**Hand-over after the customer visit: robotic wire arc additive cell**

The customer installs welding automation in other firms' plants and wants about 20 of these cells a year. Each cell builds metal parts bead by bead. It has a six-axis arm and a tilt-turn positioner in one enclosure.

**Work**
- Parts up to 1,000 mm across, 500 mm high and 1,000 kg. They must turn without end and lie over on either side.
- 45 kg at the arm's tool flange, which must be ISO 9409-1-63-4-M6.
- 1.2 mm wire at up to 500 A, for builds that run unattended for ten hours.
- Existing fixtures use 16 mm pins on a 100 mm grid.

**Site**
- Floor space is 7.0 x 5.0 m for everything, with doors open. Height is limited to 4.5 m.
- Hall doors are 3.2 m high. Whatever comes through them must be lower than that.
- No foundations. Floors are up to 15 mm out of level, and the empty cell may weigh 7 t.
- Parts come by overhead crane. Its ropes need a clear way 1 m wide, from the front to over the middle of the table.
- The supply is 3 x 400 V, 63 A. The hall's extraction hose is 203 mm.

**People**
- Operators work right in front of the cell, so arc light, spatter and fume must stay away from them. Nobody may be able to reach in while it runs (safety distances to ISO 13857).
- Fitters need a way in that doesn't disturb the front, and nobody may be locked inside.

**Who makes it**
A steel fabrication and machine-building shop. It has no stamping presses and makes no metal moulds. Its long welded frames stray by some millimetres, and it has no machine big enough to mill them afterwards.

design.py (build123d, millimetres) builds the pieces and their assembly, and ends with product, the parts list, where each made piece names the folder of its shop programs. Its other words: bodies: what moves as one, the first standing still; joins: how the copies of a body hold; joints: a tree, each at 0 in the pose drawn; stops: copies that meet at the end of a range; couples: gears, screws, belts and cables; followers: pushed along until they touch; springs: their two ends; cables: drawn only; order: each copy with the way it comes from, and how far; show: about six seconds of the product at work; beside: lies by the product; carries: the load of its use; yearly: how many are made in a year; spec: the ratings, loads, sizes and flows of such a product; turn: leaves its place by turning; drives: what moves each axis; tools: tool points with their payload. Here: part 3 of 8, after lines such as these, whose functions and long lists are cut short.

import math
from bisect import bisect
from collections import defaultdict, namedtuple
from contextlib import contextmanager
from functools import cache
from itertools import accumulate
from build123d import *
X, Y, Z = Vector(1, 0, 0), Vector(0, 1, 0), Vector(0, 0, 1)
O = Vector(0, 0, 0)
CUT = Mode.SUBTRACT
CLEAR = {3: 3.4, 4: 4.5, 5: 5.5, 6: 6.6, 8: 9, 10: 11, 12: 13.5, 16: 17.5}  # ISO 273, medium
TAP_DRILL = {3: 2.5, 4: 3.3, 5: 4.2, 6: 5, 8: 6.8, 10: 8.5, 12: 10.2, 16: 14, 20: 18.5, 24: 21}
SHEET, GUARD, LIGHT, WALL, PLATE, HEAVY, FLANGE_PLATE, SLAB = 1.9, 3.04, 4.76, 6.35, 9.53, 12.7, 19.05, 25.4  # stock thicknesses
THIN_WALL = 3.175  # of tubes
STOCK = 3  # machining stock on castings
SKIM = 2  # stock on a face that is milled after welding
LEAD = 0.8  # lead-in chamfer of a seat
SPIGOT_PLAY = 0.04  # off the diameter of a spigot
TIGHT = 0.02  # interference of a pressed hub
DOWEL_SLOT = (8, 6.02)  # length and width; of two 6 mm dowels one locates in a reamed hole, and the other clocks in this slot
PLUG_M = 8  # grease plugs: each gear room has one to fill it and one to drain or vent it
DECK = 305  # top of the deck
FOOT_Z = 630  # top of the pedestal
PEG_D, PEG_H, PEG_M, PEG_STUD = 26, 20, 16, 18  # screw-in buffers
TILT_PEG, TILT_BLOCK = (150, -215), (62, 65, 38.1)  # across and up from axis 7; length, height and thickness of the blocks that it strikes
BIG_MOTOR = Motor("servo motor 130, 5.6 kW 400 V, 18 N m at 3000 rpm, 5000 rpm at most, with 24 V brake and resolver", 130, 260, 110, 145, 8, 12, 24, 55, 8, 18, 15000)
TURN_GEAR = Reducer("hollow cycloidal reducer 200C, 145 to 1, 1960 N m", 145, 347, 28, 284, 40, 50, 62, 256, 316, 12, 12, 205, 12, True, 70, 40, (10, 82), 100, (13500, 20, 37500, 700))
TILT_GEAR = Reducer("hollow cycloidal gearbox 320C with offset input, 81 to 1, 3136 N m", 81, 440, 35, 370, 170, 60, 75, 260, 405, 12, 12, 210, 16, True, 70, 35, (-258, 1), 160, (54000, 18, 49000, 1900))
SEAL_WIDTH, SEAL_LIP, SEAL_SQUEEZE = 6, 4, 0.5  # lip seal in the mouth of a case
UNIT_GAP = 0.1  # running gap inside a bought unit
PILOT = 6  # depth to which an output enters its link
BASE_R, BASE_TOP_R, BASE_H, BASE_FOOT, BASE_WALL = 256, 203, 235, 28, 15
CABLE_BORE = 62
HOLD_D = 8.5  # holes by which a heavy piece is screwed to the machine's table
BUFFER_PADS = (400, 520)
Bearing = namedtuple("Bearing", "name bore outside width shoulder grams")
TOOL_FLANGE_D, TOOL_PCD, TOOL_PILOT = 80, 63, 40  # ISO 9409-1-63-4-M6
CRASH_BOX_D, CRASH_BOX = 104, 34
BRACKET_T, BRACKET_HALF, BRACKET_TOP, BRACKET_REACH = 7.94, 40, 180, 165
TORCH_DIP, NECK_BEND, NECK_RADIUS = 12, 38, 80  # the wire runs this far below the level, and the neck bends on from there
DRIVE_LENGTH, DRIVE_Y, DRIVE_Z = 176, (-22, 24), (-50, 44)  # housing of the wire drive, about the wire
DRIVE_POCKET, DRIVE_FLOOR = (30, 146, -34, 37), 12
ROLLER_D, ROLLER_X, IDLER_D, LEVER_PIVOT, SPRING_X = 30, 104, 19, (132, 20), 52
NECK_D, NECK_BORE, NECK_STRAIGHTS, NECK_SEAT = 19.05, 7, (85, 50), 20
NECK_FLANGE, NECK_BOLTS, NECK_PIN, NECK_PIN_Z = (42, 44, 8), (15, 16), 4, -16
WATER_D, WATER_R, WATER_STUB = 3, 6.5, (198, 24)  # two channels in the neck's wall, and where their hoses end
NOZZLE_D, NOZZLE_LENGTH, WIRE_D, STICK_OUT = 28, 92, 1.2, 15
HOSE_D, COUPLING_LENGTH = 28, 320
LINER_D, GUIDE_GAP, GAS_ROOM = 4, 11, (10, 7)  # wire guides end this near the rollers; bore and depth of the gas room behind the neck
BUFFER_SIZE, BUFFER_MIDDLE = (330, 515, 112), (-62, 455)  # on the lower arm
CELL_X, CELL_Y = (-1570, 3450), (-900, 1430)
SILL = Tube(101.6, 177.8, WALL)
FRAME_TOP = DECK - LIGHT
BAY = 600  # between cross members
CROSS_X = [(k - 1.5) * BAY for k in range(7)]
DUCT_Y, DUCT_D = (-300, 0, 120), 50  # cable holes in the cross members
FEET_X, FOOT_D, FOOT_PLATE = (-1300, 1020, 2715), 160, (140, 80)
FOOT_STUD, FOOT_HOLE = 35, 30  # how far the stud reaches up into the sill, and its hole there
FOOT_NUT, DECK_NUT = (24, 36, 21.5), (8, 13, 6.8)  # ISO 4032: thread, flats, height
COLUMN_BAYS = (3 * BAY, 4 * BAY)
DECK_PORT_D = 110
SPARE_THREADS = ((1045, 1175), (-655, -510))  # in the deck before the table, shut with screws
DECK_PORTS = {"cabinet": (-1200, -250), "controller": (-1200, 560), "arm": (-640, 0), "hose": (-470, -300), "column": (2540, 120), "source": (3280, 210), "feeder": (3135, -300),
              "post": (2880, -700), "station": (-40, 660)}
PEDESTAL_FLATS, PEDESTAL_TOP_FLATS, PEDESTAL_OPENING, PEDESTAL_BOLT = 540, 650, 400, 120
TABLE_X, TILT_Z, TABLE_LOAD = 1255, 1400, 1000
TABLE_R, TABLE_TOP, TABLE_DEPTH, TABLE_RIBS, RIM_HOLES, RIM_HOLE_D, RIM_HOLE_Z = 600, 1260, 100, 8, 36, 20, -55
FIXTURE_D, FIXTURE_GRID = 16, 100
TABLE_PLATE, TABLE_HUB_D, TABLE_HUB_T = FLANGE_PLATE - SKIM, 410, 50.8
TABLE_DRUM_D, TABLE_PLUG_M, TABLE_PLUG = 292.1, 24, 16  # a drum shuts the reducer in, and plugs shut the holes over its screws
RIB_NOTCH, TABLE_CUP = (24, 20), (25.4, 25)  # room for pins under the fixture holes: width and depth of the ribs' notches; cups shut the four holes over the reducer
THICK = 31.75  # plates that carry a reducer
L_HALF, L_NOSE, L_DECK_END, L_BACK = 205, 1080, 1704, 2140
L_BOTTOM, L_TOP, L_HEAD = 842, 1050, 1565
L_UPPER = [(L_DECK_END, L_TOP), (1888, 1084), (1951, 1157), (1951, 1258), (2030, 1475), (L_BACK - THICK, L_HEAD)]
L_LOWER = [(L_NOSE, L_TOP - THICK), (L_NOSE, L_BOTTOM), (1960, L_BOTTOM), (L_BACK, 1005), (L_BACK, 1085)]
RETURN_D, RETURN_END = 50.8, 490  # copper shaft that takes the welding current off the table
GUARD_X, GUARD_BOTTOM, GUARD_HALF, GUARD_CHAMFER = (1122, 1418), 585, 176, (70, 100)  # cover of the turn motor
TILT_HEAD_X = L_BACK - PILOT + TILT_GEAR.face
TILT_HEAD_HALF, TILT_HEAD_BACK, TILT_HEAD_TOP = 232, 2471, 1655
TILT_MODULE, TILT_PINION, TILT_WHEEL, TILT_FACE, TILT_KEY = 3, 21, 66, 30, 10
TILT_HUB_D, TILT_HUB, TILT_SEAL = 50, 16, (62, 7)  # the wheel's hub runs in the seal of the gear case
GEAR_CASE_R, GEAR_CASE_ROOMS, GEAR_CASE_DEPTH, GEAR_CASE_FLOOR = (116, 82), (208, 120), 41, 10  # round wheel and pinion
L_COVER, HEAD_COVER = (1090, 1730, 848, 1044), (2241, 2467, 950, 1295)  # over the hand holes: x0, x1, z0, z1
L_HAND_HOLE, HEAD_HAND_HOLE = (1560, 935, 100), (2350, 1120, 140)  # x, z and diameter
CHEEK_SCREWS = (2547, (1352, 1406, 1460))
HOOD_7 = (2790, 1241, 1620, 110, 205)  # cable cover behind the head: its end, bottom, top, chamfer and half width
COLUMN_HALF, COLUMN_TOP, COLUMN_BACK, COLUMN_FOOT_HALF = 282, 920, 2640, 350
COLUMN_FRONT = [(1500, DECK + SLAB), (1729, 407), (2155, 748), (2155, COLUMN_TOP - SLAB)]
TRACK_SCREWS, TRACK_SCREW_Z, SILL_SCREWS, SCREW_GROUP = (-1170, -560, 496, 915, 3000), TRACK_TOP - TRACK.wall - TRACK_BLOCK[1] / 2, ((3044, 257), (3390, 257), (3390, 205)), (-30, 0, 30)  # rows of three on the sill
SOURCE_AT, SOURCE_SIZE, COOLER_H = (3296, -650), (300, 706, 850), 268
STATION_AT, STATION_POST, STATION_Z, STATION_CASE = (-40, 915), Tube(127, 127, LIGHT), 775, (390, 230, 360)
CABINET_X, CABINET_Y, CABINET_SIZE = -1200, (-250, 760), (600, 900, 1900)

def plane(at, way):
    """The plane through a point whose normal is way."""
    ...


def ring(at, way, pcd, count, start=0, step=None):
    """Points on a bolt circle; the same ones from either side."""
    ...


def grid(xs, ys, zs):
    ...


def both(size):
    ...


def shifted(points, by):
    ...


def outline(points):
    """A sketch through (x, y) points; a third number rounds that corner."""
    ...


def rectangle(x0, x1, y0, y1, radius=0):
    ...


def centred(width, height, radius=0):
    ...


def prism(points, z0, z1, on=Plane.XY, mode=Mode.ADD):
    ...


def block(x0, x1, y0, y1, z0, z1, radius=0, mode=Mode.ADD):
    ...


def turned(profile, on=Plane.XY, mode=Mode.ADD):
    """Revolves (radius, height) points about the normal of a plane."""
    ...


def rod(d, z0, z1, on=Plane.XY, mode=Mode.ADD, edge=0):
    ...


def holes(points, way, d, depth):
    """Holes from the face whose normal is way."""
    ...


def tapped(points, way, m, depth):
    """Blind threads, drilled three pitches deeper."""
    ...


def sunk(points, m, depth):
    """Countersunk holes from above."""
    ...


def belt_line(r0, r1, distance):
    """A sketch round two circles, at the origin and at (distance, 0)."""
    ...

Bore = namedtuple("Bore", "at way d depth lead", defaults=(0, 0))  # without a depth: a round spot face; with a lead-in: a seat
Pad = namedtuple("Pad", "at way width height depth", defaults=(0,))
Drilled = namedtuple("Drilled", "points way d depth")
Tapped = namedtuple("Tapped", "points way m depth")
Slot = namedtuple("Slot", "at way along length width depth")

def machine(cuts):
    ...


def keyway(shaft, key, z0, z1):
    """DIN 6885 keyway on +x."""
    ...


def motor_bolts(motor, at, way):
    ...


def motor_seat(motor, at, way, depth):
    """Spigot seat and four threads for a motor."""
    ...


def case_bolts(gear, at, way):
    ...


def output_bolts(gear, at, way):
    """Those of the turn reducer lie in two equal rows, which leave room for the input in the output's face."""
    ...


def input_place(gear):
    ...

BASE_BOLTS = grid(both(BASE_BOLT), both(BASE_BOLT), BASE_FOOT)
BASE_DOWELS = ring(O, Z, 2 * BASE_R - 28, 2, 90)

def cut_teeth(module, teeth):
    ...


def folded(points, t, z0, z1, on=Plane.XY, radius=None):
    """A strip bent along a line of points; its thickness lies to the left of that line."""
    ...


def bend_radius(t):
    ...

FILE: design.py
def make_crash_box():
    """Collision sensor with an insulating flange; its back is z = 0, with the pilot of ISO 9409-1."""
    with BuildPart() as sensor:
        rod(CRASH_BOX_D, 0, CRASH_BOX, edge=4)
        rod(TOOL_PILOT - SPIGOT_PLAY, -5, 1, edge=0.5)
        holes(ring(Z * CRASH_BOX, Z, TOOL_PCD, 4, 45), Z, CLEAR[6], CRASH_BOX)
        holes(ring(Z * CRASH_BOX, Z, TOOL_PCD, 4, 45), Z, 11, CRASH_BOX - 12)
        holes(ring(O, Z, TOOL_PCD, 1, 90), -Z, 6.02, 10)
        holes(ring(Z * CRASH_BOX, Z, 56, 4), Z, 6, 16)
    return sensor.part


DIP = math.radians(TORCH_DIP)
BRACKET_FRONT = CRASH_BOX + BRACKET_T
WIRE_WAY, WIRE_UP = Vector(math.cos(DIP), 0, -math.sin(DIP)), Vector(math.sin(DIP), 0, math.cos(DIP))
DRIVE_FRAME = Plane(origin=Vector(CRASH_BOX, 0, BRACKET_TOP) + WIRE_UP * -DRIVE_Z[0], x_dir=WIRE_WAY, z_dir=WIRE_UP)  # on the wire, at the back of the drive
DRIVE_BOLTS, DRIVE_DOWELS = grid((70, 150), both(16), DRIVE_Z[0]), grid((45, 130), 1, DRIVE_Z[0])
SCANNER_BOLTS = grid(BRACKET_FRONT, both(18), (70, 110))


def make_torch_bracket():
    end = Vector(CRASH_BOX, 0, BRACKET_TOP) + WIRE_WAY * BRACKET_REACH
    with BuildPart() as bracket:
        folded([(end.X, end.Z), (CRASH_BOX, BRACKET_TOP), (CRASH_BOX, -42)], BRACKET_T, -BRACKET_HALF, BRACKET_HALF, Plane.XZ)
        holes(ring(X * BRACKET_FRONT, X, 56, 4), X, CLEAR[6], BRACKET_T)
        holes(SCANNER_BOLTS, X, CLEAR[6], BRACKET_T)
        for points, d in ((DRIVE_BOLTS, CLEAR[5]), (DRIVE_DOWELS, 6)):
            holes([DRIVE_FRAME.from_local_coords(p) for p in points], WIRE_UP, d, BRACKET_T)
    return bracket.part


ROLLER = Vector(ROLLER_X, 0, -ROLLER_D / 2)
IDLER = Vector(ROLLER_X, 0, IDLER_D / 2)
PIVOT = Vector(LEVER_PIVOT[0], 0, LEVER_PIVOT[1])
FEED_MOTOR = (42, 62, 31, 22, 8)  # NEMA 17: square, length, hole spacing, spigot, shaft
FEED_MOTOR_BOLTS = grid([ROLLER.X + v for v in both(FEED_MOTOR[2] / 2)], DRIVE_FLOOR, [ROLLER.Z + v for v in both(FEED_MOTOR[2] / 2)])
LID_SCREWS = grid((14, DRIVE_LENGTH - 14), DRIVE_Y[0], (-26, 32))
LEVER_TOP = 17
SPRING_SEAT = Vector(SPRING_X, 6.5, LEVER_TOP)
NECK_SCREWS = grid(DRIVE_LENGTH, both(NECK_BOLTS[0]), both(NECK_BOLTS[1]))
GAS_PORT = Vector(DRIVE_LENGTH - NECK_SEAT - GAS_ROOM[1] / 2, DRIVE_Y[1], 0)
DRIVE_OUTLINE = rectangle(0, DRIVE_LENGTH, *DRIVE_Z, 10)
DRIVE_CUTS = [
    Pad(Vector(sum(DRIVE_POCKET[:2]) / 2, DRIVE_Y[0], sum(DRIVE_POCKET[2:]) / 2), -Y, DRIVE_POCKET[1] - DRIVE_POCKET[0], DRIVE_POCKET[3] - DRIVE_POCKET[2], DRIVE_FLOOR - DRIVE_Y[0]),
    Tapped(LID_SCREWS, -Y, 4, 10),
    Tapped([PIVOT + Y * DRIVE_FLOOR], -Y, 5, DRIVE_Y[1] - DRIVE_FLOOR),
    Bore(ROLLER + Y * DRIVE_Y[1], Y, FEED_MOTOR[3], DRIVE_Y[1] - DRIVE_FLOOR, 0.4),
    Drilled(shifted(FEED_MOTOR_BOLTS, Y * (DRIVE_Y[1] - DRIVE_FLOOR)), Y, CLEAR[3], DRIVE_Y[1] - DRIVE_FLOOR),
    Tapped([O], -X, 16, DRIVE_POCKET[0]),
    Bore(X * DRIVE_LENGTH, X, NECK_D + 0.05, NECK_SEAT, 0.4),
    Bore(X * (DRIVE_LENGTH - NECK_SEAT), X, *GAS_ROOM),
    Drilled([X * (DRIVE_LENGTH - NECK_SEAT - GAS_ROOM[1])], X, LINER_D, DRIVE_LENGTH - NECK_SEAT - GAS_ROOM[1] - DRIVE_POCKET[1]),
    Tapped([GAS_PORT], Y, 5, 6),
    Drilled([GAS_PORT], Y, TAP_DRILL[5], DRIVE_Y[1]),
    Tapped(DRIVE_BOLTS, -Z, 5, 11),
    Drilled(DRIVE_DOWELS[:1], -Z, 6, 10),
    Slot(DRIVE_DOWELS[1], -Z, X, *DOWEL_SLOT, 10),
    Tapped(NECK_SCREWS, X, 5, 10),
    Drilled([Vector(DRIVE_LENGTH, 0, NECK_PIN_Z)], X, NECK_PIN, 8),
    Tapped([SPRING_SEAT + Z * (DRIVE_Z[1] - SPRING_SEAT.Z)], Z, 10, DRIVE_Z[1] - DRIVE_POCKET[3]),
]


def make_drive_housing():
    with BuildPart() as housing:
        prism(DRIVE_OUTLINE, -DRIVE_Y[1], -DRIVE_Y[0], Plane.XZ)
        machine(DRIVE_CUTS)
    return housing.part


def make_drive_lid():
    with BuildPart() as lid:
        prism(DRIVE_OUTLINE, 0, GUARD)
        holes([Vector(p.X, p.Z, 0) for p in LID_SCREWS], -Z, CLEAR[4], GUARD)
    return lid.part


def make_feed_motor():
    square, length, _, spigot, shaft = FEED_MOTOR
    with BuildPart() as motor:
        prism(centred(square, square, 5), -length, 0)
        rod(spigot - SPIGOT_PLAY, -1, 2, edge=0.3)
        block(-9, 9, 0, square / 2 + 10, -length, 16 - length, 2)  # socket
        holes(feed_motor_threads(), Z, 3, 7)
        rod(shaft + UNIT_GAP, 4 - length, 2, mode=CUT)
        rod(24.5, 14 - length, -10, mode=CUT)
    return motor.part


def feed_motor_threads():
    return [Vector(p.X - ROLLER.X, p.Z - ROLLER.Z, 0) for p in FEED_MOTOR_BOLTS]


ROLLER_WIDTH, ROLLER_GROOVE, ROLLER_BORE, ROLLER_KEY, FEED_KEY = 10, 2, 16, 4, 3
HUB_Z, HUB_COLLAR = (-11, 1), 22  # the motor's shaft reaches so far into the hub, from the middle of the roller
ROLLER_SCREW, FEED_SHAFT_THREAD = (3, 9), 7  # it passes through the hub into the tapped end of that shaft


def make_feed_rotor():
    with BuildPart() as rotor:
        rod(FEED_MOTOR[4] + TIGHT, 5 - FEED_MOTOR[1], DRIVE_Y[1] + HUB_Z[1], edge=0.3)
        rod(24, 14 + UNIT_GAP - FEED_MOTOR[1], -10 - UNIT_GAP)
        block(0, (FEED_MOTOR[4] + FEED_KEY - 1) / 2, *both(FEED_KEY / 2 - TIGHT), DRIVE_Y[1] + HUB_Z[0], DRIVE_Y[1] + HUB_Z[1] - 0.5)  # key
        holes([Z * (DRIVE_Y[1] + HUB_Z[1])], Z, ROLLER_SCREW[0], FEED_SHAFT_THREAD)
    return rotor.part


def make_roller_hub():
    """Keeps the welding current out of the motor; the middle of the roller is z = 0."""
    half = ROLLER_WIDTH / 2
    with BuildPart() as hub:
        rod(HUB_COLLAR, HUB_Z[0], -half)
        rod(ROLLER_BORE - SPIGOT_PLAY, -half - 1, half - 0.2, edge=0.3)
        block(0, (ROLLER_BORE + ROLLER_KEY - 1) / 2, *both(ROLLER_KEY / 2 - TIGHT), -half, half - 1)  # key
        rod(FEED_MOTOR[4], *HUB_Z, mode=CUT)
        keyway(FEED_MOTOR[4], FEED_KEY, *HUB_Z)
        holes([Z * half], Z, CLEAR[ROLLER_SCREW[0]], half - HUB_Z[1])
    return hub.part


def make_roller_screw():
    """Holds roller and hub on the motor's shaft; it is taken out by hand to change the roller."""
    m, length = ROLLER_SCREW
    with BuildPart() as screw:
        turned([(0, -length), (m / 2, -length), (m / 2, 0), (HUB_COLLAR / 2, 0), (HUB_COLLAR / 2, 9, 1.5), (0, 9)])
    return screw.part


def make_feed_roller():
    """The wire stands 0.2 out of its half-round groove, so that the idler bears on it."""
    r, bore, half = ROLLER_D / 2, ROLLER_BORE / 2, ROLLER_WIDTH / 2
    with BuildPart() as roller:
        turned(rectangle(bore, r, -half, half))
        with BuildSketch(Plane.XZ):
            with Locations((r, 0)):
                Circle(ROLLER_GROOVE / 2)
        revolve(axis=Axis.Z, mode=CUT)
        keyway(ROLLER_BORE, ROLLER_KEY, -half, half)
    return roller.part


LEVER_Y = DRIVE_FLOOR - 0.3 - WALL  # its near face


def make_pressure_lever():
    """In the drive's x and z."""
    with BuildPart() as lever:
        prism([(SPRING_X - 9, 6, 3), (IDLER.X - 14, 6), (IDLER.X - 6, 3.5), (IDLER.X + 10, 3.5), (PIVOT.X + 8, 12, 4), (PIVOT.X + 8, PIVOT.Z + 8, 6), (PIVOT.X - 12, PIVOT.Z + 8), (IDLER.X - 12, LEVER_TOP), (SPRING_X - 9, LEVER_TOP, 3)], 0, WALL)
        holes([Vector(PIVOT.X, PIVOT.Z, 0)], -Z, 6, WALL)
        holes([Vector(IDLER.X, IDLER.Z, 0)], -Z, 5, WALL)
    return lever.part


def make_shoulder_screw(shoulder):
    """ISO 7379, 6 x M5; the shoulder's end is z = 0."""
    with BuildPart() as screw:
        turned([(0, -6), (2.5, -6), (2.5, 0), (2.98, 0), (2.98, shoulder), (5, shoulder), (5, shoulder + 4.5), (0, shoulder + 4.5)])
        with BuildSketch(Plane.XY.offset(shoulder + 4.5)):
            RegularPolygon(1.5, 6, major_radius=False)
        extrude(amount=-2.5, mode=CUT)
    return screw.part


IDLER_BEARING = Bearing("hybrid ball bearing 626-2RS with ceramic balls, 6 x 19 x 6", 6, IDLER_D, 6, 10.2, 8)
IDLER_SHOULDER = LEVER_Y + IDLER_BEARING.width / 2
SPRING_D, SPRING_WIRE, SPRING_COILS, SPRING_LENGTH, SPRING_FREE = 8, 1.2, 6, 17, 20
KNOB_PIN, KNOB_THREAD, KNOB_NECK, KNOB_D = 12.1, 15.5, 18, 20
LEVER_LIFT = 3.5  # degrees, to thread the wire


def make_idler_spacer():
    with BuildPart() as spacer:
        turned(rectangle(3.05, 4.75, 0, IDLER_SHOULDER - IDLER_BEARING.width))
    return spacer.part


def make_pressure_spring():
    with BuildPart() as spring:
        turned(rectangle(SPRING_D / 2 - SPRING_WIRE, SPRING_D / 2, 0, SPRING_LENGTH))
    return spring.part


def make_pressure_knob():
    """A knurled screw with a pin that guides the spring; its seat is z = 0."""
    with BuildPart() as knob:
        turned([(0, -KNOB_PIN), (2.2, -KNOB_PIN), (2.6, 0.4 - KNOB_PIN), (2.6, 0), (4.2, 0), (5, 0.8), (5, KNOB_NECK), (KNOB_D / 2, KNOB_NECK), (KNOB_D / 2, KNOB_NECK + 9, 1), (0, KNOB_NECK + 9)])
    return knob.part


def neck_end():
    """The frame at the neck's mouth, in the drive's coordinates; its z points along the wire."""
    a = math.radians(NECK_BEND)
    way = Vector(math.cos(a), 0, -math.sin(a))
    bend_end = Vector(DRIVE_LENGTH - NECK_SEAT + NECK_STRAIGHTS[0] + NECK_RADIUS * math.sin(a), 0, -NECK_RADIUS * (1 - math.cos(a)))
    return Plane(origin=bend_end + way * NECK_STRAIGHTS[1], x_dir=Y, z_dir=way)


NECK_MOUTH = neck_end()
NECK_START = X * (DRIVE_LENGTH - NECK_SEAT)
WATER_STUBS = grid(*WATER_STUB, both(WATER_R))


HOLDER_LENGTH, TIP_LENGTH, TIP_THREAD, GAS_HOLE = 58, 32, 12, 2.5
NECK_HEAD, HOLDER_THREAD, NOZZLE_M = 30, 12, 24  # the cooled head beyond the mouth
O_RING_X, O_RING_ROOT, O_RING_CORD = 10, 16, 2


def neck_line(before, beyond):
    """From the neck's seat to its mouth, drawn on at both ends."""
    with BuildLine(mode=Mode.PRIVATE) as path:
        straight = Line(-X * before, X * NECK_STRAIGHTS[0])
        bend = TangentArc(straight @ 1, NECK_MOUTH.origin - NECK_MOUTH.z_dir * NECK_STRAIGHTS[1] - NECK_START, tangent=X)
        Line(bend @ 1, NECK_MOUTH.origin + NECK_MOUTH.z_dir * beyond - NECK_START)
    return path.wire()

def make_torch_neck():
    """Water runs out and back in its wall, round a chamber in its head, and the gas in its bore. Its current path is insulated from its flange and sheath."""
    w, h, t = NECK_FLANGE
    head = Plane(NECK_MOUTH.origin - NECK_START, NECK_MOUTH.x_dir, NECK_MOUTH.z_dir)
    stubs = shifted(WATER_STUBS, -NECK_START)
    with BuildPart() as neck:
        with BuildSketch(Plane.YZ):
            Circle(NECK_D / 2)
            Circle(NECK_BORE / 2, mode=CUT)
            with Locations((0, -WATER_R), (0, WATER_R)):
                Circle(WATER_D / 2, mode=CUT)
        sweep(path=neck_line(0, NECK_HEAD))
        for z in both(WATER_R):  # the channels are shut at both ends
            rod(WATER_D + 0.6, 0, stubs[0].X - WATER_D, plane(Z * z, X))
        turned(rectangle(NECK_BORE / 2 + 0.5, NECK_D / 2 - 0.5, 8, NECK_HEAD), head)
        turned(rectangle(WATER_R - 1.8, WATER_R + 1.8, 4, 12), head, CUT)
        holes([head.from_local_coords(Z * NECK_HEAD)], head.z_dir, 10, HOLDER_THREAD + 2)
        with BuildSketch(Plane.YZ.offset(NECK_SEAT)):
            RectangleRounded(w, h, 4)
            Circle(NECK_D / 2 - 1, mode=CUT)
        extrude(amount=t)
        turned(rectangle(NECK_D / 2 - 1, 14, NECK_SEAT + t, stubs[0].X + 10), Plane.YZ)
        rod(NECK_PIN - TIGHT, NECK_SEAT - 6, NECK_SEAT + 1, plane(Z * NECK_PIN_Z, X), edge=0.4)
        for stub in stubs:
            rod(8, -14, 0, plane(stub, Y))
        holes(stubs, Y, WATER_D - 0.2, WATER_STUB[1])
        holes(shifted(NECK_SCREWS, X * t - NECK_START), X, CLEAR[5], t)
        turned(rectangle(O_RING_ROOT / 2, NECK_D, O_RING_X - 1.4, O_RING_X + 1.4), Plane.YZ, CUT)
    return neck.part


def make_neck_seal():
    with BuildPart() as seal:
        Torus((O_RING_ROOT + O_RING_CORD) / 2, O_RING_CORD / 2)
    return seal.part


def make_neck_liner():
    """Leads the wire from the rollers to the contact tip, and shuts the back of the gas room."""
    before = NECK_START.X - ROLLER_X - GUIDE_GAP
    with BuildPart() as liner:
        with BuildSketch(Plane.YZ.offset(-before)):
            Circle(LINER_D / 2 + 0.045)
            Circle(0.75, mode=CUT)
        sweep(path=neck_line(before, HOLDER_LENGTH - 9))
    return liner.part


def make_gas_fitting():
    with BuildPart() as fitting:
        turned([(1.5, -4), (2.5, -4), (2.5, 0), (5, 0), (5, 16, 1), (3, 16), (3, 4), (1.5, 4)])
    return fitting.part


def make_tip_holder():
    """Screwed into the neck's head; z = 0 is the neck's mouth. The gas leaves by four cross holes."""
    start = NECK_HEAD - HOLDER_THREAD
    with BuildPart() as holder:
        turned([(3, start), (4.5, start), (5, start + 0.5), (5, NECK_HEAD), (7, NECK_HEAD), (7, HOLDER_LENGTH - 0.5), (6.5, HOLDER_LENGTH), (3, HOLDER_LENGTH)])
        tapped([Z * HOLDER_LENGTH], Z, 8, TIP_THREAD)
        for way in (X, Y, -X, -Y):
            holes([Z * 36 + way * 7], way, GAS_HOLE, 5)
        spanner_flats(12, HOLDER_LENGTH - 14, HOLDER_LENGTH)
    return holder.part


def spanner_flats(across, z0, z1):
    for side in (-1, 1):
        block(*sorted((side * across / 2, side * across)), *both(across), z0, z1, mode=CUT)


def make_contact_tip():
    with BuildPart() as tip:
        turned([(0.7, -9), (4, -9), (4, 0), (5, 0), (5, 20), (3, TIP_LENGTH), (0.7, TIP_LENGTH)])
        spanner_flats(8, 3, 11)
    return tip.part


def make_insulator():
    with BuildPart() as sleeve:
        turned([(NECK_D / 2, 0), (NOZZLE_D / 2, 0), (NOZZLE_D / 2, 4), (NOZZLE_M / 2, 4), (NOZZLE_M / 2, NECK_HEAD - 1), (NOZZLE_M / 2 - 1, NECK_HEAD), (NECK_D / 2, NECK_HEAD)])
    return sleeve.part


def make_gas_nozzle():
    r = NOZZLE_D / 2
    with BuildPart() as nozzle:
        turned([(12.5, 0), (r, 0), (r, NOZZLE_LENGTH - 24), (10.5, NOZZLE_LENGTH - 4), (9, NOZZLE_LENGTH - 4), (9, NOZZLE_LENGTH - 18), (NOZZLE_M / 2, NOZZLE_LENGTH - 30), (NOZZLE_M / 2, 0.5)])
    return nozzle.part


def make_hose_coupling():
    """The end of the hose pack, with its insulating M16 inlet guide; it lies along +z behind the drive."""
    with BuildPart() as coupling:
        turned([(1, GUIDE_GAP - ROLLER_X), (2.5, GUIDE_GAP - ROLLER_X), (2.5, -24), (8, -24), (8, 0), (22, 0), (29, 12), (29, 130), (24, 150), (24, COUPLING_LENGTH), (HOSE_D / 2 + 0.5, COUPLING_LENGTH), (HOSE_D / 2 + 0.5, COUPLING_LENGTH - 20), (1, COUPLING_LENGTH - 20)])
    return coupling.part


def make_hose_sleeve():
    with BuildPart() as sleeve:
        turned([(24, 160), (31, 160, 3), (31, 195), (27, 200), (27, COUPLING_LENGTH - 10), (24, COUPLING_LENGTH)])
    return sleeve.part


def make_scanner_arm():
    """Holder of the layer scanner, from the tool flange."""
    with BuildPart() as arm:
        block(BRACKET_FRONT, BRACKET_FRONT + 10, -28, 28, 58, 122, 2)
        block(BRACKET_FRONT, 250, -8, 8, 66, 82, 2)
        holes(SCANNER_BOLTS, -X, 6, 10)
    return arm.part


def make_scanner():
    with BuildPart() as scanner:
        prism([(235, 66), (235, 20, 6), (300, 8, 6), (335, 30, 6), (325, 84, 6), (250, 84), (250, 66)], -26, 26, Plane.XZ)
        rod(24, 0, 8, plane(Vector(315, 0, 20), Vector(0.53, 0, -0.85)))
    return scanner.part


def make_scanner_amplifier():
    with BuildPart() as amplifier:
        block(68, 124, -11, 11, 82, 140, 4)
    return amplifier.part


BUFFER_FOOT = 13
BUFFER_SCREWS = grid(-BUFFER_MIDDLE[0], [z - BUFFER_MIDDLE[1] for z in BUFFER_PADS], 0)


def make_wire_buffer():
    """The wire bows in this case while the torch draws it back. Its back is z = 0 and y points up."""
    w, h, t = BUFFER_SIZE
    shape = lambda k, z: Plane.XY.offset(z) * outline([(x * k * w / 2, y * (0.4 + 0.6 * k) * h / 2, 40 * k) for x, y in ((-0.3, -1), (0.3, -1), (1, -0.35), (1, 0.35), (0.3, 1), (-0.3, 1), (-1, 0.35), (-1, -0.35))])
    with BuildPart() as case:
        loft([shape(0.86, 0), shape(1, 0.25 * t), shape(1, 0.6 * t), shape(0.66, t)], ruled=True)
        block(-88, -40, -95, 95, t - 14, t + 14, 14)  # latch
        block(-74, -54, -70, 70, t + 2, t + 14, 6, CUT)
        for end in (-1, 1):
            rod(58, h / 2 - 40, h / 2 + 12, plane(Z * 0.45 * t, Y * end), edge=4)
        holes(BUFFER_SCREWS, -Z, CLEAR[8], BUFFER_FOOT)
        holes(shifted(BUFFER_SCREWS, Z * t), Z, 18, t - BUFFER_FOOT)
    return case.part


# ================================================================ steelwork
def member(size, way, length, start=0, end=0, on=None):
    """A length of box section from the origin. start and end mitre it about its h direction, or about w if given as (angle,)."""
    on = on or {(1, 0, 0): Plane.YZ, (0, 1, 0): Plane(O, -X, Y), (0, 0, 1): Plane.XY}[tuple(way)]
    spare = max(size.w, size.h)
    prism(centred(size.w, size.h, 2 * size.wall), -spare, length + spare, on)
    prism(centred(size.w - 2 * size.wall, size.h - 2 * size.wall, size.wall), -spare, length + spare, on, CUT)
    for z, angle, keep in ((0, start, Keep.TOP), (length, end, Keep.BOTTOM)):
        across, angle = (on.y_dir, angle[0]) if isinstance(angle, tuple) else (on.x_dir, angle)
        split(bisect_by=Plane(on.z_dir * z, z_dir=on.z_dir - across * math.tan(math.radians(angle))), keep=keep)


WIDE_BEND = 4  # inner radius on large pans, which are bent in a 25 mm die


def tray(width, height, depth, t=SHEET):
    """A pan folded from one sheet: its face is z = 0, and its flanges reach down."""
    radius = WIDE_BEND if max(width, height) > 1500 and min(width, height) > 600 else bend_radius(t)
    for on, span, length in ((Plane.XZ, width, height), (Plane.YZ, height, width)):
        folded([(span / 2, -depth), (span / 2, 0), (-span / 2, 0), (-span / 2, -depth)], t, *both(length / 2 - t - radius), on, radius)


def octagon(flats, radius=0):
    r = flats / 2 / math.cos(math.pi / 8)
    return [(r * math.cos(a), r * math.sin(a), *([radius] if radius else [])) for a in (math.radians(22.5 + 45 * k) for k in range(8))]


def flat(points):
    return [Vector(p.X, p.Y, 0) for p in points]


# ---------------------------------------------------------------- pedestal
PEDESTAL_TOP = SLAB - SKIM
PEDESTAL_H = FOOT_Z - DECK - PEDESTAL_TOP
PEDESTAL_BOLTS = grid(both(PEDESTAL_BOLT), both(PEDESTAL_BOLT), 0)
PEDESTAL_HOLES = ring(O, Z, 2 * BASE_R - 28, 2)


def make_pedestal_shell():
    """Half of the eight-sided column; the seams lie in the middle of two faces."""
    half = PEDESTAL_FLATS / 2
    with BuildPart() as shell:
        folded([(half, 0), *octagon(PEDESTAL_FLATS)[:4], (-half, 0)], PLATE, 0, PEDESTAL_H)
        for k in (1, 2, 3):
            way = Vector(math.cos(k * math.pi / 4), math.sin(k * math.pi / 4), 0)
            holes([way * half + Z * 50], way, 32, PLATE)
    return shell.part


def make_pedestal_foot():
    with BuildPart() as foot:
        prism(octagon(PEDESTAL_FLATS - 2 * PLATE, bend_radius(PLATE) + 2), 0, SLAB)
        holes(PEDESTAL_BOLTS, -Z, 18, SLAB)
    return foot.part


@cache
def pedestal_top_blank():
    with BuildPart() as blank:
        prism(octagon(PEDESTAL_TOP_FLATS, 30), -PEDESTAL_TOP, SKIM)
        rod(PEDESTAL_OPENING, -PEDESTAL_TOP, SKIM, mode=CUT)
    return blank.part


def make_pedestal_top():
    with BuildPart() as top:
        add(pedestal_top_blank())
        machine([Bore(O, Z, 1.1 * PEDESTAL_TOP_FLATS), Drilled(PEDESTAL_HOLES, Z, HOLD_D, PEDESTAL_TOP)])
        holes(flat(BASE_BOLTS), Z, 16, PEDESTAL_TOP)
        holes(BASE_DOWELS, Z, 12, PEDESTAL_TOP)
    return top.part


# ---------------------------------------------------------------- positioner column: side plates are drawn in the cell's x and z
COLUMN_TOE = 1454
COLUMN_BOLTS = grid([x + d for x in COLUMN_BAYS for d in both(180)], both(COLUMN_FOOT_HALF - 30), 0)
COLUMN_PORT = Vector(*DECK_PORTS["column"], 0)
TILT_HEAD_BOLTS = grid((TILT_HEAD_X + 40, (TILT_HEAD_X + TILT_HEAD_BACK) / 2, TILT_HEAD_BACK - 40), both(COLUMN_HALF - 24), 0)
COLUMN_MIDDLE = Vector(2000, 0, 0)  # origin of the column's plates
HAND_HOLE_Z, COLUMN_COVER, COLUMN_SCREWS = 665, (250, 220), grid(both(110), (-95, 0, 95), 0)  # in the column's back, under a cover
HAND_HOLE_D = 180


def about(points, origin):
    return [(p[0] - origin[0], p[1] - origin[1], *p[2:]) for p in points]


def make_column_foot():
    with BuildPart() as foot:
        prism(about(rectangle(COLUMN_TOE, COLUMN_BACK + 20, *both(COLUMN_FOOT_HALF), 20), tuple(COLUMN_MIDDLE)), 0, SLAB)
        holes(shifted(COLUMN_BOLTS, -COLUMN_MIDDLE), -Z, 18, SLAB)
        holes([COLUMN_PORT - COLUMN_MIDDLE], -Z, DECK_PORT_D, SLAB)
    return foot.part


def make_column_side():
    with BuildPart() as side:
        prism(about([(COLUMN_FRONT[0][0], DECK + SLAB), (COLUMN_BACK, DECK + SLAB), (COLUMN_BACK, COLUMN_TOP - SLAB), *COLUMN_FRONT[:0:-1], (COLUMN_FRONT[0][0], DECK + SLAB + HEAVY)], (COLUMN_MIDDLE.X, DECK)), 0, HEAVY)
    return side.part


def make_column_front():
    toe = (COLUMN_FRONT[0][0], DECK + SLAB + HEAVY)
    with BuildPart() as front:
        folded(about([*COLUMN_FRONT[:0:-1], toe], (COLUMN_MIDDLE.X, DECK)), WALL, *both(COLUMN_HALF - HEAVY), Plane.XZ)
    return front.part


def make_column_back():
    with BuildPart() as back:
        prism(centred(2 * (COLUMN_HALF - HEAVY), COLUMN_TOP - DECK - 2 * SLAB), 0, HEAVY)
        middle = Y * (HAND_HOLE_Z - (DECK + COLUMN_TOP) / 2)
        holes([middle], -Z, HAND_HOLE_D, HEAVY)
        holes(shifted(COLUMN_SCREWS, middle), -Z, 6, HEAVY)
    return back.part


def make_column_cover():
    with BuildPart() as cover:
        prism(centred(*COLUMN_COVER, 8), 0, SHEET)
        holes(COLUMN_SCREWS, -Z, CLEAR[6], SHEET)
    return cover.part


def make_column_top():
    with BuildPart() as top:
        prism(about(rectangle(COLUMN_FRONT[-1][0], COLUMN_BACK, *both(COLUMN_HALF)), tuple(COLUMN_MIDDLE)), -SLAB, 0)
        holes(shifted(TILT_HEAD_BOLTS, -COLUMN_MIDDLE), Z, 16, SLAB)
        holes([COLUMN_PORT - COLUMN_MIDDLE], Z, DECK_PORT_D, SLAB)
    return top.part


# ---------------------------------------------------------------- tilt head: the origin of its upright plates is on axis 7, with y up
TILT_HEAD_FLOOR = COLUMN_TOP + SLAB
TILT_HEAD_Z = (TILT_HEAD_FLOOR - TILT_Z, TILT_HEAD_TOP - HEAVY - TILT_Z)
TILT_HEAD_OUTLINE = rectangle(*both(TILT_HEAD_HALF), *TILT_HEAD_Z)
MOTOR_7_DROP = TILT_GEAR.offset + TILT_MODULE * (TILT_PINION + TILT_WHEEL) / 2
BACK_BOLTS = grid(both(TILT_HEAD_HALF - FLANGE_PLATE / 2), (-410, -200, 10, 200), 0)
CABLE_HOOD_SCREWS = grid(both(150), (HOOD_7[1] - 17 - TILT_Z, HOOD_7[2] + 14 - TILT_Z), 0)
HEAD_DOWELS = grid(both(TILT_HEAD_HALF - FLANGE_PLATE / 2), -305, 0)  # they set the centres of the spur gears
HEAD_HOLES = grid(both(170), (-400, 205), SKIM)
TILT_PLATE_CUTS = [Drilled(HEAD_HOLES, Z, HOLD_D, THICK), Bore(O, Z, TILT_GEAR.od + 4), Bore(O, Z, TILT_GEAR.body, THICK - SKIM, LEAD), Tapped(case_bolts(TILT_GEAR, O, Z), Z, TILT_GEAR.m, THICK - SKIM)]
WHEEL_AT, PINION_AT = -Y * TILT_GEAR.offset, -Y * MOTOR_7_DROP
GEAR_CASE_SCREWS = [*ring(WHEEL_AT, Z, GEAR_CASE_R[0] + GEAR_CASE_ROOMS[0] / 2, 6, -25, 46), *ring(PINION_AT, Z, 2 * GEAR_CASE_R[1] - 16, 3, 180, 90)]
GEAR_CASE_PLUGS = grid(both(78), -200, 0)
GEAR_CASE_CUTS = [Bore(WHEEL_AT, Z, GEAR_CASE_ROOMS[0], GEAR_CASE_DEPTH), Bore(PINION_AT, Z, GEAR_CASE_ROOMS[1], GEAR_CASE_DEPTH), Bore(WHEEL_AT - Z * GEAR_CASE_DEPTH, Z, *TILT_SEAL, LEAD),
                  Bore(WHEEL_AT - Z * (GEAR_CASE_DEPTH + TILT_SEAL[1]), Z, TILT_HUB_D + 4, GEAR_CASE_FLOOR - TILT_SEAL[1]), Tapped(GEAR_CASE_SCREWS, Z, 5, 14)]
BACK_PLATE_CUTS = [Bore(-Y * MOTOR_7_DROP, Z, BIG_MOTOR.spigot, FLANGE_PLATE, LEAD), Tapped(motor_bolts(BIG_MOTOR, -Y * MOTOR_7_DROP, Z), Z, BIG_MOTOR.m, FLANGE_PLATE),
                   Drilled(BACK_BOLTS, Z, CLEAR[8], FLANGE_PLATE), Tapped(CABLE_HOOD_SCREWS, Z, 6, FLANGE_PLATE), Drilled(HEAD_DOWELS, Z, 8, FLANGE_PLATE),
                   Drilled(GEAR_CASE_SCREWS, Z, CLEAR[5], FLANGE_PLATE), Tapped(GEAR_CASE_PLUGS, Z, PLUG_M, FLANGE_PLATE)]


def make_head_foot():
    with BuildPart() as foot:
        prism(rectangle(-SKIM, TILT_HEAD_BACK + FLANGE_PLATE - TILT_HEAD_X, *both(COLUMN_HALF), 10), 0, SLAB)
        holes(shifted(TILT_HEAD_BOLTS, -X * TILT_HEAD_X), -Z, 18, SLAB)
    return foot.part


@cache
def head_front_blank():
    with BuildPart() as blank:
        prism(TILT_HEAD_OUTLINE, SKIM - THICK, SKIM)
        rod(TILT_GEAR.body - 2 * STOCK, SKIM - THICK, SKIM, mode=CUT)
    return blank.part


def make_head_front():
    with BuildPart() as front:
        add(head_front_blank())
        machine(TILT_PLATE_CUTS)
    return front.part


def cover_screws(cover, origin):
    """At the corners of a cover, from a point (x, z) of the cell."""
    x0, x1, z0, z1 = cover
    return grid((x0 + 20 - origin[0], x1 - 30 - origin[0]), (z0 + 22 - origin[1], z1 - 40 - origin[1]), 0)


def hand_hole(cover, hole, origin, z0, z1):
    rod(hole[2], z0, z1, Plane((hole[0] - origin[0], hole[1] - origin[1], 0)), CUT)
    holes(shifted(cover_screws(cover, origin), Z * z1), Z, 6, z1 - z0)


def side_cover(cover, origin):
    prism(about(rectangle(*cover, 6), origin), 0, SHEET)
    holes(cover_screws(cover, origin), -Z, CLEAR[6], SHEET)


HEAD_ORIGIN = (TILT_HEAD_BACK, TILT_Z)


def make_head_side():
    """Its back edge is x = 0."""
    with BuildPart() as side:
        prism(rectangle(TILT_HEAD_X + THICK - SKIM - TILT_HEAD_BACK, 0, *TILT_HEAD_Z), *both(FLANGE_PLATE / 2))
        tapped([Vector(0, p.Y, 0) for p in BACK_BOLTS if p.X > 0], X, 8, 20)
        holes([Y * HEAD_DOWELS[0].Y], X, 8, 18)
        hand_hole(HEAD_COVER, HEAD_HAND_HOLE, HEAD_ORIGIN, *both(FLANGE_PLATE / 2))
    return side.part


def make_head_cover():
    with BuildPart() as cover:
        side_cover(HEAD_COVER, HEAD_ORIGIN)
    return cover.part


def make_tilt_stop():
    """Stands out from the head's front; its lower edge is y = 0."""
    with BuildPart() as stop:
        prism([(0, 0), (-TILT_BLOCK[0], 0), (-TILT_BLOCK[0], 25), (-20, TILT_BLOCK[1]), (0, TILT_BLOCK[1])], *both(TILT_BLOCK[2] / 2))
    return stop.part


def gear_case_outline():
    return Pos(WHEEL_AT) * belt_line(*GEAR_CASE_R, MOTOR_7_DROP - TILT_GEAR.offset).rotate(Axis.Z, -90)


def make_gear_case():
    """Holds the grease of the tilt's spur gears; its rim is z = 0, on the inside of the head's back."""
    with BuildPart() as case:
        prism(gear_case_outline(), -GEAR_CASE_DEPTH - GEAR_CASE_FLOOR, 0)
        machine(GEAR_CASE_CUTS)
    return case.part


def make_shaft_seal(shaft, d, width):
    """Its open side, toward the grease, is z = 0."""
    r = shaft / 2
    with BuildPart() as seal:
        turned([(r - SEAL_SQUEEZE, 0), (r + 1.5, 0), (r + 1.5, 2 - width), (d / 2 - 1.5, 2 - width), (d / 2 - 1.5, 0), (d / 2 + 0.1, 0), (d / 2 + 0.1, -width), (r + 1, -width), (r - SEAL_SQUEEZE, -2)])
    return seal.part


def make_head_roof():
    with BuildPart() as roof:
        prism(rectangle(-6, TILT_HEAD_BACK - TILT_HEAD_X, *both(TILT_HEAD_HALF + 8), 8), 0, HEAVY)
    return roof.part


@cache
def head_back_blank():
    with BuildPart() as blank:
        prism(rectangle(*both(TILT_HEAD_HALF), TILT_HEAD_Z[0] + 1, TILT_HEAD_TOP - TILT_Z), -FLANGE_PLATE, 0)
        rod(84, -FLANGE_PLATE, 0, mode=CUT)
        rod(BIG_MOTOR.spigot - 2 * STOCK, -FLANGE_PLATE, 0, Plane(-Y * MOTOR_7_DROP), CUT)
    return blank.part


def make_head_back():
    with BuildPart() as back:
        add(head_back_blank())
        machine(BACK_PLATE_CUTS)
    return back.part


def make_lifting_eye():
    """Lies against the side of the head."""
    with BuildPart() as eye:
        prism(rectangle(-75, 60, -55, 55)[1:3] + [(-75, 55, 50), (-75, -55, 50)], 0, PLATE)
        prism(rectangle(-45, 38, -25, 25, 22), 0, PLATE, mode=CUT)
    return eye.part


CABLE_HOOD_LINE = [(0, HOOD_7[1] - TILT_Z), (HOOD_7[0] - TILT_HEAD_BACK - FLANGE_PLATE, HOOD_7[1] - TILT_Z), (HOOD_7[0] - TILT_HEAD_BACK - FLANGE_PLATE, HOOD_7[2] - HOOD_7[3] - TILT_Z),
                   (HOOD_7[0] - HOOD_7[3] - TILT_HEAD_BACK - FLANGE_PLATE, HOOD_7[2] - TILT_Z), (0, HOOD_7[2] - TILT_Z)]
HOOD_PORT, HOOD_PORT_D = Vector(COLUMN_PORT.X + 40 - TILT_HEAD_BACK - FLANGE_PLATE, COLUMN_PORT.Y, HOOD_7[1] - TILT_Z), 80
CHEEK_HOLES = grid(CHEEK_SCREWS[0] - TILT_HEAD_BACK - FLANGE_PLATE, [z - TILT_Z for z in CHEEK_SCREWS[1]], 0)  # for a cable clamp


def make_cable_hood():
    """Covers the loop of the table's cables behind the head."""
    line = CABLE_HOOD_LINE
    with BuildPart() as hood:
        folded([(GUARD, line[0][1] - 32), (GUARD, line[0][1]), *line[1:-1], (GUARD, line[-1][1]), (GUARD, line[-1][1] + 30)], GUARD, *both(HOOD_7[4] - GUARD), Plane.XZ)
        holes([Vector(GUARD, p.X, p.Y) for p in CABLE_HOOD_SCREWS], X, CLEAR[6], GUARD)
        holes([HOOD_PORT], -Z, HOOD_PORT_D, GUARD)
    return hood.part


def make_cable_hood_cheek():
    line = CABLE_HOOD_LINE
    with BuildPart() as cheek:
        prism([line[0], *((*p, 6) for p in line[1:-1]), line[-1]], 0, GUARD)
        holes(CHEEK_HOLES, -Z, 6, GUARD)
    return cheek.part


def tilt_gear_profile(teeth, bore):
    r, top = TILT_MODULE * (teeth / 2 + 1), TILT_FACE + TILT_HUB
    hub = [(TILT_HUB_D / 2, TILT_FACE), (TILT_HUB_D / 2, top - 2), (TILT_HUB_D / 2 - 1, top), (bore / 2, top)]
    return [(bore / 2, 0), (r, 0), (r, TILT_FACE), *(hub if teeth == TILT_WHEEL else [(bore / 2, TILT_FACE)])]


def make_tilt_pinion():
    with BuildPart() as pinion:
        turned(tilt_gear_profile(TILT_PINION, BIG_MOTOR.shaft))
        cut_teeth(TILT_MODULE, TILT_PINION)
        keyway(BIG_MOTOR.shaft, BIG_MOTOR.key, 0, TILT_FACE)
    return pinion.part


def make_tilt_wheel():
    with BuildPart() as wheel:
        turned(tilt_gear_profile(TILT_WHEEL, TILT_GEAR.input_d))
        cut_teeth(TILT_MODULE, TILT_WHEEL)
        keyway(TILT_GEAR.input_d, TILT_KEY, 0, TILT_FACE + TILT_HUB)
    return wheel.part


# ---------------------------------------------------------------- L-arm: the origin is where axes 7 and 8 cross
CROSSING = (TABLE_X, TILT_Z)
L_INNER = L_HALF - HEAVY
L_DECK_OUTLINE = rectangle(L_NOSE - TABLE_X, L_DECK_END - TABLE_X, *both(L_INNER))
TURN_FRAME = Plane(origin=O, x_dir=-Y, z_dir=-Z)  # the turn reducer stands on its output, with its input to the back
MOTOR_8 = TURN_FRAME.from_local_coords(input_place(TURN_GEAR))
TURN_BOLTS = [TURN_FRAME.from_local_coords(p) for p in output_bolts(TURN_GEAR, O, Z)]
DECK_HOLES = grid((L_NOSE - TABLE_X + 30, L_DECK_END - TABLE_X - 30), both(L_INNER - 30), 0)
L_DECK_CUTS = [
    Drilled(DECK_HOLES, Z, HOLD_D, THICK),
    Bore(O, Z, TURN_GEAR.out, PILOT, LEAD),
    Bore(-Z * PILOT, Z, CABLE_BORE, THICK - PILOT),
    Bore(MOTOR_8 - Z * PILOT, Z, TURN_GEAR.input_d + 6, THICK - PILOT),
    Tapped(shifted(TURN_BOLTS, -Z * PILOT), Z, TURN_GEAR.out_m, THICK - PILOT),
    *motor_seat(BIG_MOTOR, MOTOR_8 - Z * THICK, -Z, 16),
]
L_FLANGE_OUTLINE = rectangle(*both(L_INNER), L_LOWER[-1][1] - TILT_Z, L_HEAD - TILT_Z)
FLANGE_HOLES = grid(both(135), both(135), 0)
TILT_PEGS = grid(both(TILT_PEG[0]), TILT_PEG[1], 0)
L_FLANGE_CUTS = [Drilled(FLANGE_HOLES, Z, HOLD_D, THICK), Bore(O, Z, TILT_GEAR.out, PILOT, LEAD), Bore(-Z * PILOT, Z, TILT_GEAR.bore, THICK - PILOT), Tapped(output_bolts(TILT_GEAR, -Z * PILOT, Z), Z, TILT_GEAR.out_m, THICK - PILOT),
                 Tapped(TILT_PEGS, Z, PEG_M, THICK)]
GUARD_SCREWS = grid((GUARD_X[0] - 15 - TABLE_X, GUARD_X[1] + 17 - TABLE_X), both(130), L_BOTTOM - TILT_Z)
JUNCTION_X, JUNCTION_SIZE = 1520 - TABLE_X, (110, 250, 230)
JUNCTION_SCREWS = grid(JUNCTION_X, both(JUNCTION_SIZE[1] / 2 + 14), L_BOTTOM - TILT_Z)
HOLDER_SCREWS = grid(both(30), both(112), GUARD_BOTTOM - TILT_Z)


def make_l_side():
    with BuildPart() as side:
        prism(about([(L_NOSE, L_TOP), *((*p, 14) for p in L_LOWER[1:-1]), (L_BACK, L_HEAD), *L_UPPER[::-1]], CROSSING), 0, HEAVY)
        hand_hole(L_COVER, L_HAND_HOLE, CROSSING, 0, HEAVY)
    return side.part


def make_l_cover():
    with BuildPart() as cover:
        side_cover(L_COVER, CROSSING)
    return cover.part


@cache
def l_deck_blank():
    with BuildPart() as blank:
        prism(L_DECK_OUTLINE, -THICK, 0)
    return blank.part


def make_l_deck():
    with BuildPart() as deck:
        add(l_deck_blank())
        machine(L_DECK_CUTS)
    return deck.part


@cache
def l_flange_blank():
    with BuildPart() as blank:
        prism(L_FLANGE_OUTLINE, -THICK, 0)
    return blank.part


def make_l_flange():
    with BuildPart() as flange:
        add(l_flange_blank())
        machine(L_FLANGE_CUTS)
    return flange.part


def make_l_upper_skin():
    line = [Vector(*p) for p in about(L_UPPER[::-1], CROSSING)]
    line[0] += (line[1] - line[0]).normalized() * 8  # room for the weld
    line[-1] += (line[-2] - line[-1]).normalized() * 1
    with BuildPart() as skin:
        folded([(p.X, p.Y) for p in line], WALL, *both(L_INNER), Plane.XZ)
    return skin.part


def make_l_lower_skin():
    bottom = L_BOTTOM - TILT_Z
    with BuildPart() as skin:
        folded(about(L_LOWER, CROSSING), WALL, *both(L_INNER), Plane.XZ)
        block(-85, 130, -60, GUARD_HALF - 6, bottom, bottom + WALL, 12, CUT)
        holes(GUARD_SCREWS + JUNCTION_SCREWS, -Z, 6, WALL)
    return skin.part


GUARD_LINE = about([(GUARD_X[0], L_BOTTOM), (GUARD_X[0], GUARD_BOTTOM + GUARD_CHAMFER[1]), (GUARD_X[0] + GUARD_CHAMFER[0], GUARD_BOTTOM), (GUARD_X[1], GUARD_BOTTOM), (GUARD_X[1], L_BOTTOM)], CROSSING)
GUARD_PORT, GUARD_PORT_D = Vector(105, 0, GUARD_BOTTOM - TILT_Z), 44


def make_motor_guard():
    line, top = GUARD_LINE, GUARD_LINE[0][1] - LIGHT
    with BuildPart() as guard:
        folded([(line[0][0] - 34, top), (line[0][0], top), *line[1:-1], (line[-1][0], top), (line[-1][0] + 34, top)], LIGHT, *both(GUARD_HALF - GUARD), Plane.XZ)
        holes(GUARD_SCREWS, Z, CLEAR[6], LIGHT)
        holes(HOLDER_SCREWS, -Z, 6, LIGHT)
        holes([Z * line[2][1]], -Z, RETURN_D + 8, LIGHT)
        holes([GUARD_PORT], -Z, GUARD_PORT_D, LIGHT)
    return guard.part


def make_motor_guard_cheek():
    line = GUARD_LINE
    with BuildPart() as cheek:
        prism([line[0], *((*p, 10) for p in line[1:-1]), line[-1]], 0, GUARD)
    return cheek.part


def make_junction_box():
    """Its back is z = 0, and it hangs down."""
    w, d, h = JUNCTION_SIZE
    with BuildPart() as box:
        block(*both(w / 2), *both(d / 2), -h, 0, 12)
        block(*both(20), *both(d / 2 + 28), -4, 0, 6)
        block(*both(w / 2 - 12), -d / 2, 2 - d / 2, 14 - h, 30 - h, mode=CUT)
        holes([Vector(0, p.Y, 0) for p in JUNCTION_SCREWS], Z, CLEAR[6], 4)
    return box.part


def make_brush_holder():
    """Holds a sprung copper-graphite brush against the return shaft, which is the z axis."""
    with BuildPart() as holder:
        block(-50, 50, 32, 98, -100, 0, 8)
        block(-44, 44, 90, 124, -6, 0, 4)
        for x in (-32, 0, 32):
            block(x - 5, x + 5, 92, 98, -92, -20, mode=CUT)
        block(-20, 20, 32, 70, -80, -30, mode=CUT)
        holes(flat(HOLDER_SCREWS[1::2]), Z, CLEAR[6], 6)
    return holder.part


def make_brush():
    with BuildPart() as brush:
        block(-20, 20, 15, 70, -80, -30)
        rod(RETURN_D + 0.02, -80, -30, mode=CUT)
    return brush.part


# ---------------------------------------------------------------- table: the origin is the middle of its top
TURN_SEAT = L_TOP - PILOT + TURN_GEAR.face  # z = 0 of the turn reducer
RIB_BOTTOM = TURN_SEAT + TABLE_HUB_T - SKIM - TABLE_TOP
RETURN_SCREWS = ring(O, Z, 32, 4, 45)
HUB_HOLES = ring(-Z * SKIM, Z, TABLE_HUB_D - 26, 4, 22.5)
TABLE_HUB_CUTS = [Bore(O, -Z, TURN_GEAR.od + 4), Bore(O, -Z, TURN_GEAR.body, TABLE_HUB_T - SKIM, LEAD), Drilled(HUB_HOLES, -Z, HOLD_D, TABLE_HUB_T), Tapped(case_bolts(TURN_GEAR, O, Z), -Z, TURN_GEAR.m, 22)]


def fixture_holes():
    reach = range(-TABLE_R + FIXTURE_GRID // 2, TABLE_R, FIXTURE_GRID)
    return [p for p in grid(reach, reach, 0) if p.length + FIXTURE_D / 2 < TABLE_R - PLATE]


@cache
def table_top_blank():
    with BuildPart() as blank:
        rod(2 * TABLE_R, -TABLE_PLATE, SKIM)
    return blank.part


def make_table_top():
    with BuildPart() as top:
        add(table_top_blank())
        machine([Bore(O, Z, 2 * TABLE_R + 4)])
        holes(fixture_holes(), Z, FIXTURE_D, TABLE_PLATE)
        holes(TURN_BOLTS, Z, TABLE_PLUG_M, TABLE_PLATE)  # over the screws of the reducer
        sunk(RETURN_SCREWS, 8, TABLE_PLATE)
    return top.part


def make_table_plug():
    """Its face is z = 0."""
    with BuildPart() as plug:
        rod(TABLE_PLUG_M, -TABLE_PLUG, 0, edge=1.5)
        with BuildSketch():
            RegularPolygon(6, 6, major_radius=False)
        extrude(amount=-8, mode=CUT)
    return plug.part


def make_table_cup():
    """Welded under a fixture hole over the reducer; its rim is z = 0."""
    d, height = TABLE_CUP
    with BuildPart() as cup:
        rod(d, -height, 0)
        holes([O], Z, FIXTURE_D + 1, RIB_NOTCH[1])
    return cup.part


def make_table_drum():
    """Welded all round to the top and the hub, so that no spatter reaches the reducer."""
    with BuildPart() as drum:
        turned(rectangle(TABLE_DRUM_D / 2 - THIN_WALL, TABLE_DRUM_D / 2, RIB_BOTTOM, -TABLE_PLATE))
    return drum.part


def rim_holes():
    return [Vector(math.cos(a), math.sin(a), 0) for a in (math.radians((k + 0.5) * 360 / RIM_HOLES) for k in range(RIM_HOLES // 2))]


def make_table_rim():
    """One half, rolled."""
    with BuildPart() as rim:
        revolve(Plane.XZ * outline(rectangle(TABLE_R - PLATE, TABLE_R, -TABLE_DEPTH, -TABLE_PLATE)), Axis.Z, 180)
        for way in rim_holes():
            holes([way * TABLE_R + Z * RIM_HOLE_Z], way, RIM_HOLE_D, PLATE + 1)
    return rim.part


def make_table_rib():
    end = math.sqrt((TABLE_R - PLATE) ** 2 - (HEAVY / 2) ** 2)
    with BuildPart() as rib:
        prism([(TABLE_DRUM_D / 2, RIB_BOTTOM), (TABLE_HUB_D / 2 + 20, RIB_BOTTOM), (end, 20 - TABLE_DEPTH), (end, -TABLE_PLATE), (TABLE_DRUM_D / 2, -TABLE_PLATE)], *both(HEAVY / 2))
        for r in [p.length for p in fixture_holes() if p.X == p.Y > FIXTURE_GRID]:  # under the diagonal holes; all ribs are the same
            block(r - RIB_NOTCH[0] / 2, r + RIB_NOTCH[0] / 2, -TABLE_PLATE - RIB_NOTCH[1], 0, *both(HEAVY / 2), 8, CUT)
    return rib.part


@cache
def table_hub_blank():
    with BuildPart() as blank:
        turned(rectangle(TURN_GEAR.body / 2 - STOCK, TABLE_HUB_D / 2, -SKIM, TABLE_HUB_T - SKIM))
    return blank.part


def make_table_hub():
    with BuildPart() as hub:
        add(table_hub_blank())
        machine(TABLE_HUB_CUTS)
    return hub.part


def make_return_shaft():
    with BuildPart() as shaft:
        rod(RETURN_D, RETURN_END + TABLE_PLATE - TABLE_TOP, 0)
        tapped(RETURN_SCREWS, Z, 8, 20)
    return shaft.part


# ================================================================ base frame
SILL_Z = FRAME_TOP - SILL.h / 2
SILL_Y = (CELL_Y[0] + SILL.w / 2, CELL_Y[1] - SILL.w / 2)
SILL_X = (CELL_X[0] + SILL.w / 2, CELL_X[1] - SILL.w / 2)
CELL_MIDDLE = Vector(sum(CELL_X) / 2, sum(CELL_Y) / 2, 0)
CROSS_START = CELL_Y[0] + SILL.w
FOOT_PLATE_Z = FRAME_TOP - SILL.h - SLAB
FOOT_TOP, FOOT_HEX = FOOT_PLATE_Z + SLAB + FOOT_STUD, (44, 58)
TRACK_BOLTS = grid([x + v for x in TRACK_SCREWS for v in SCREW_GROUP], CELL_Y[0], TRACK_SCREW_Z)
SILL_BOLTS = [Vector(x + v, CELL_Y[0], z) for x, z in SILL_SCREWS for v in SCREW_GROUP]


def make_sill():
    """Front and back; the back one lies turned round, so each has holes for both rows of feet."""
    length, start = SILL_X[1] - SILL_X[0], Vector(SILL_X[0], SILL_Y[0], SILL_Z)
    with BuildPart() as sill:
        member(SILL, X, length, 45, -45)
        holes(grid([v for x in FEET_X for v in (x - SILL_X[0], SILL_X[1] - x)], 0, -SILL.h / 2), -Z, FOOT_HOLE, SILL.wall)
        holes(shifted(TRACK_BOLTS + SILL_BOLTS, -start), -Y, 8, SILL.wall)
    return sill.part


def make_end_sill():
    with BuildPart() as sill:
        member(SILL, X, SILL_Y[1] - SILL_Y[0], 45, -45)
    return sill.part


def make_cross_member():
    with BuildPart() as cross:
        member(SILL, Y, CELL_Y[1] - CELL_Y[0] - 2 * SILL.w)
        for side in (-1, 1):
            holes(grid(side * SILL.w / 2, [y - CROSS_START for y in DUCT_Y], -20), X * side, DUCT_D, SILL.wall)
    return cross.part


def make_foot_plate():
    with BuildPart() as plate:
        prism(centred(*FOOT_PLATE, 8), 0, SLAB)
        holes([O], -Z, 24, SLAB)
    return plate.part


def make_levelling_foot():
    with BuildPart() as foot:
        turned([(0, 0), (FOOT_D / 2, 0), (FOOT_D / 2, 14, 4), (24, FOOT_HEX[0]), (12, FOOT_HEX[0]), (12, FOOT_TOP), (0, FOOT_TOP)])
        with BuildSketch(Plane.XY.offset(FOOT_HEX[0])):
            RegularPolygon(FOOT_NUT[1] / 2, 6, major_radius=False)
        extrude(amount=FOOT_HEX[1] - FOOT_HEX[0])
    return foot.part


def make_nut(m, flats, height):
    with BuildPart() as nut:
        with BuildSketch():
            RegularPolygon(flats / 2, 6, major_radius=False)
            Circle(m / 2, mode=CUT)
        extrude(amount=height)
    return nut.part


def make_arm_pad():
    with BuildPart() as pad:
        prism(centred(BAY - SILL.w, 440), -SLAB, 0)
        holes(PEDESTAL_BOLTS, Z, 16, SLAB)
    return pad.part

def make_column_pad():
    with BuildPart() as pad:
        prism(centred(BAY - SILL.w, 2 * COLUMN_FOOT_HALF + 40), -SLAB, 0)
        holes([p - X * COLUMN_BAYS[0] for p in COLUMN_BOLTS[:4]], Z, 16, SLAB)
        holes([COLUMN_PORT - X * COLUMN_BAYS[1]], Z, DECK_PORT_D, SLAB)
    return pad.part


DECK_SEAMS = (CELL_X[0], CROSS_X[2], CROSS_X[5], CELL_X[1])
STATION_SCREWS = grid([STATION_AT[0] + v for v in both(100)], [STATION_AT[1] + v for v in both(100)], 0)
CABINET_SCREWS = grid([CABINET_X + v for v in both(220)], [y + v for y in CABINET_Y for v in both(CABINET_SIZE[1] / 2 + 22)], 0)
SOURCE_SCREWS = grid([SOURCE_AT[0] + v for v in (-110, 30)], (SOURCE_AT[1] - 16, SOURCE_AT[1] + SOURCE_SIZE[1] + 16), 0)
SPARE_SCREWS = grid(*SPARE_THREADS, 0)
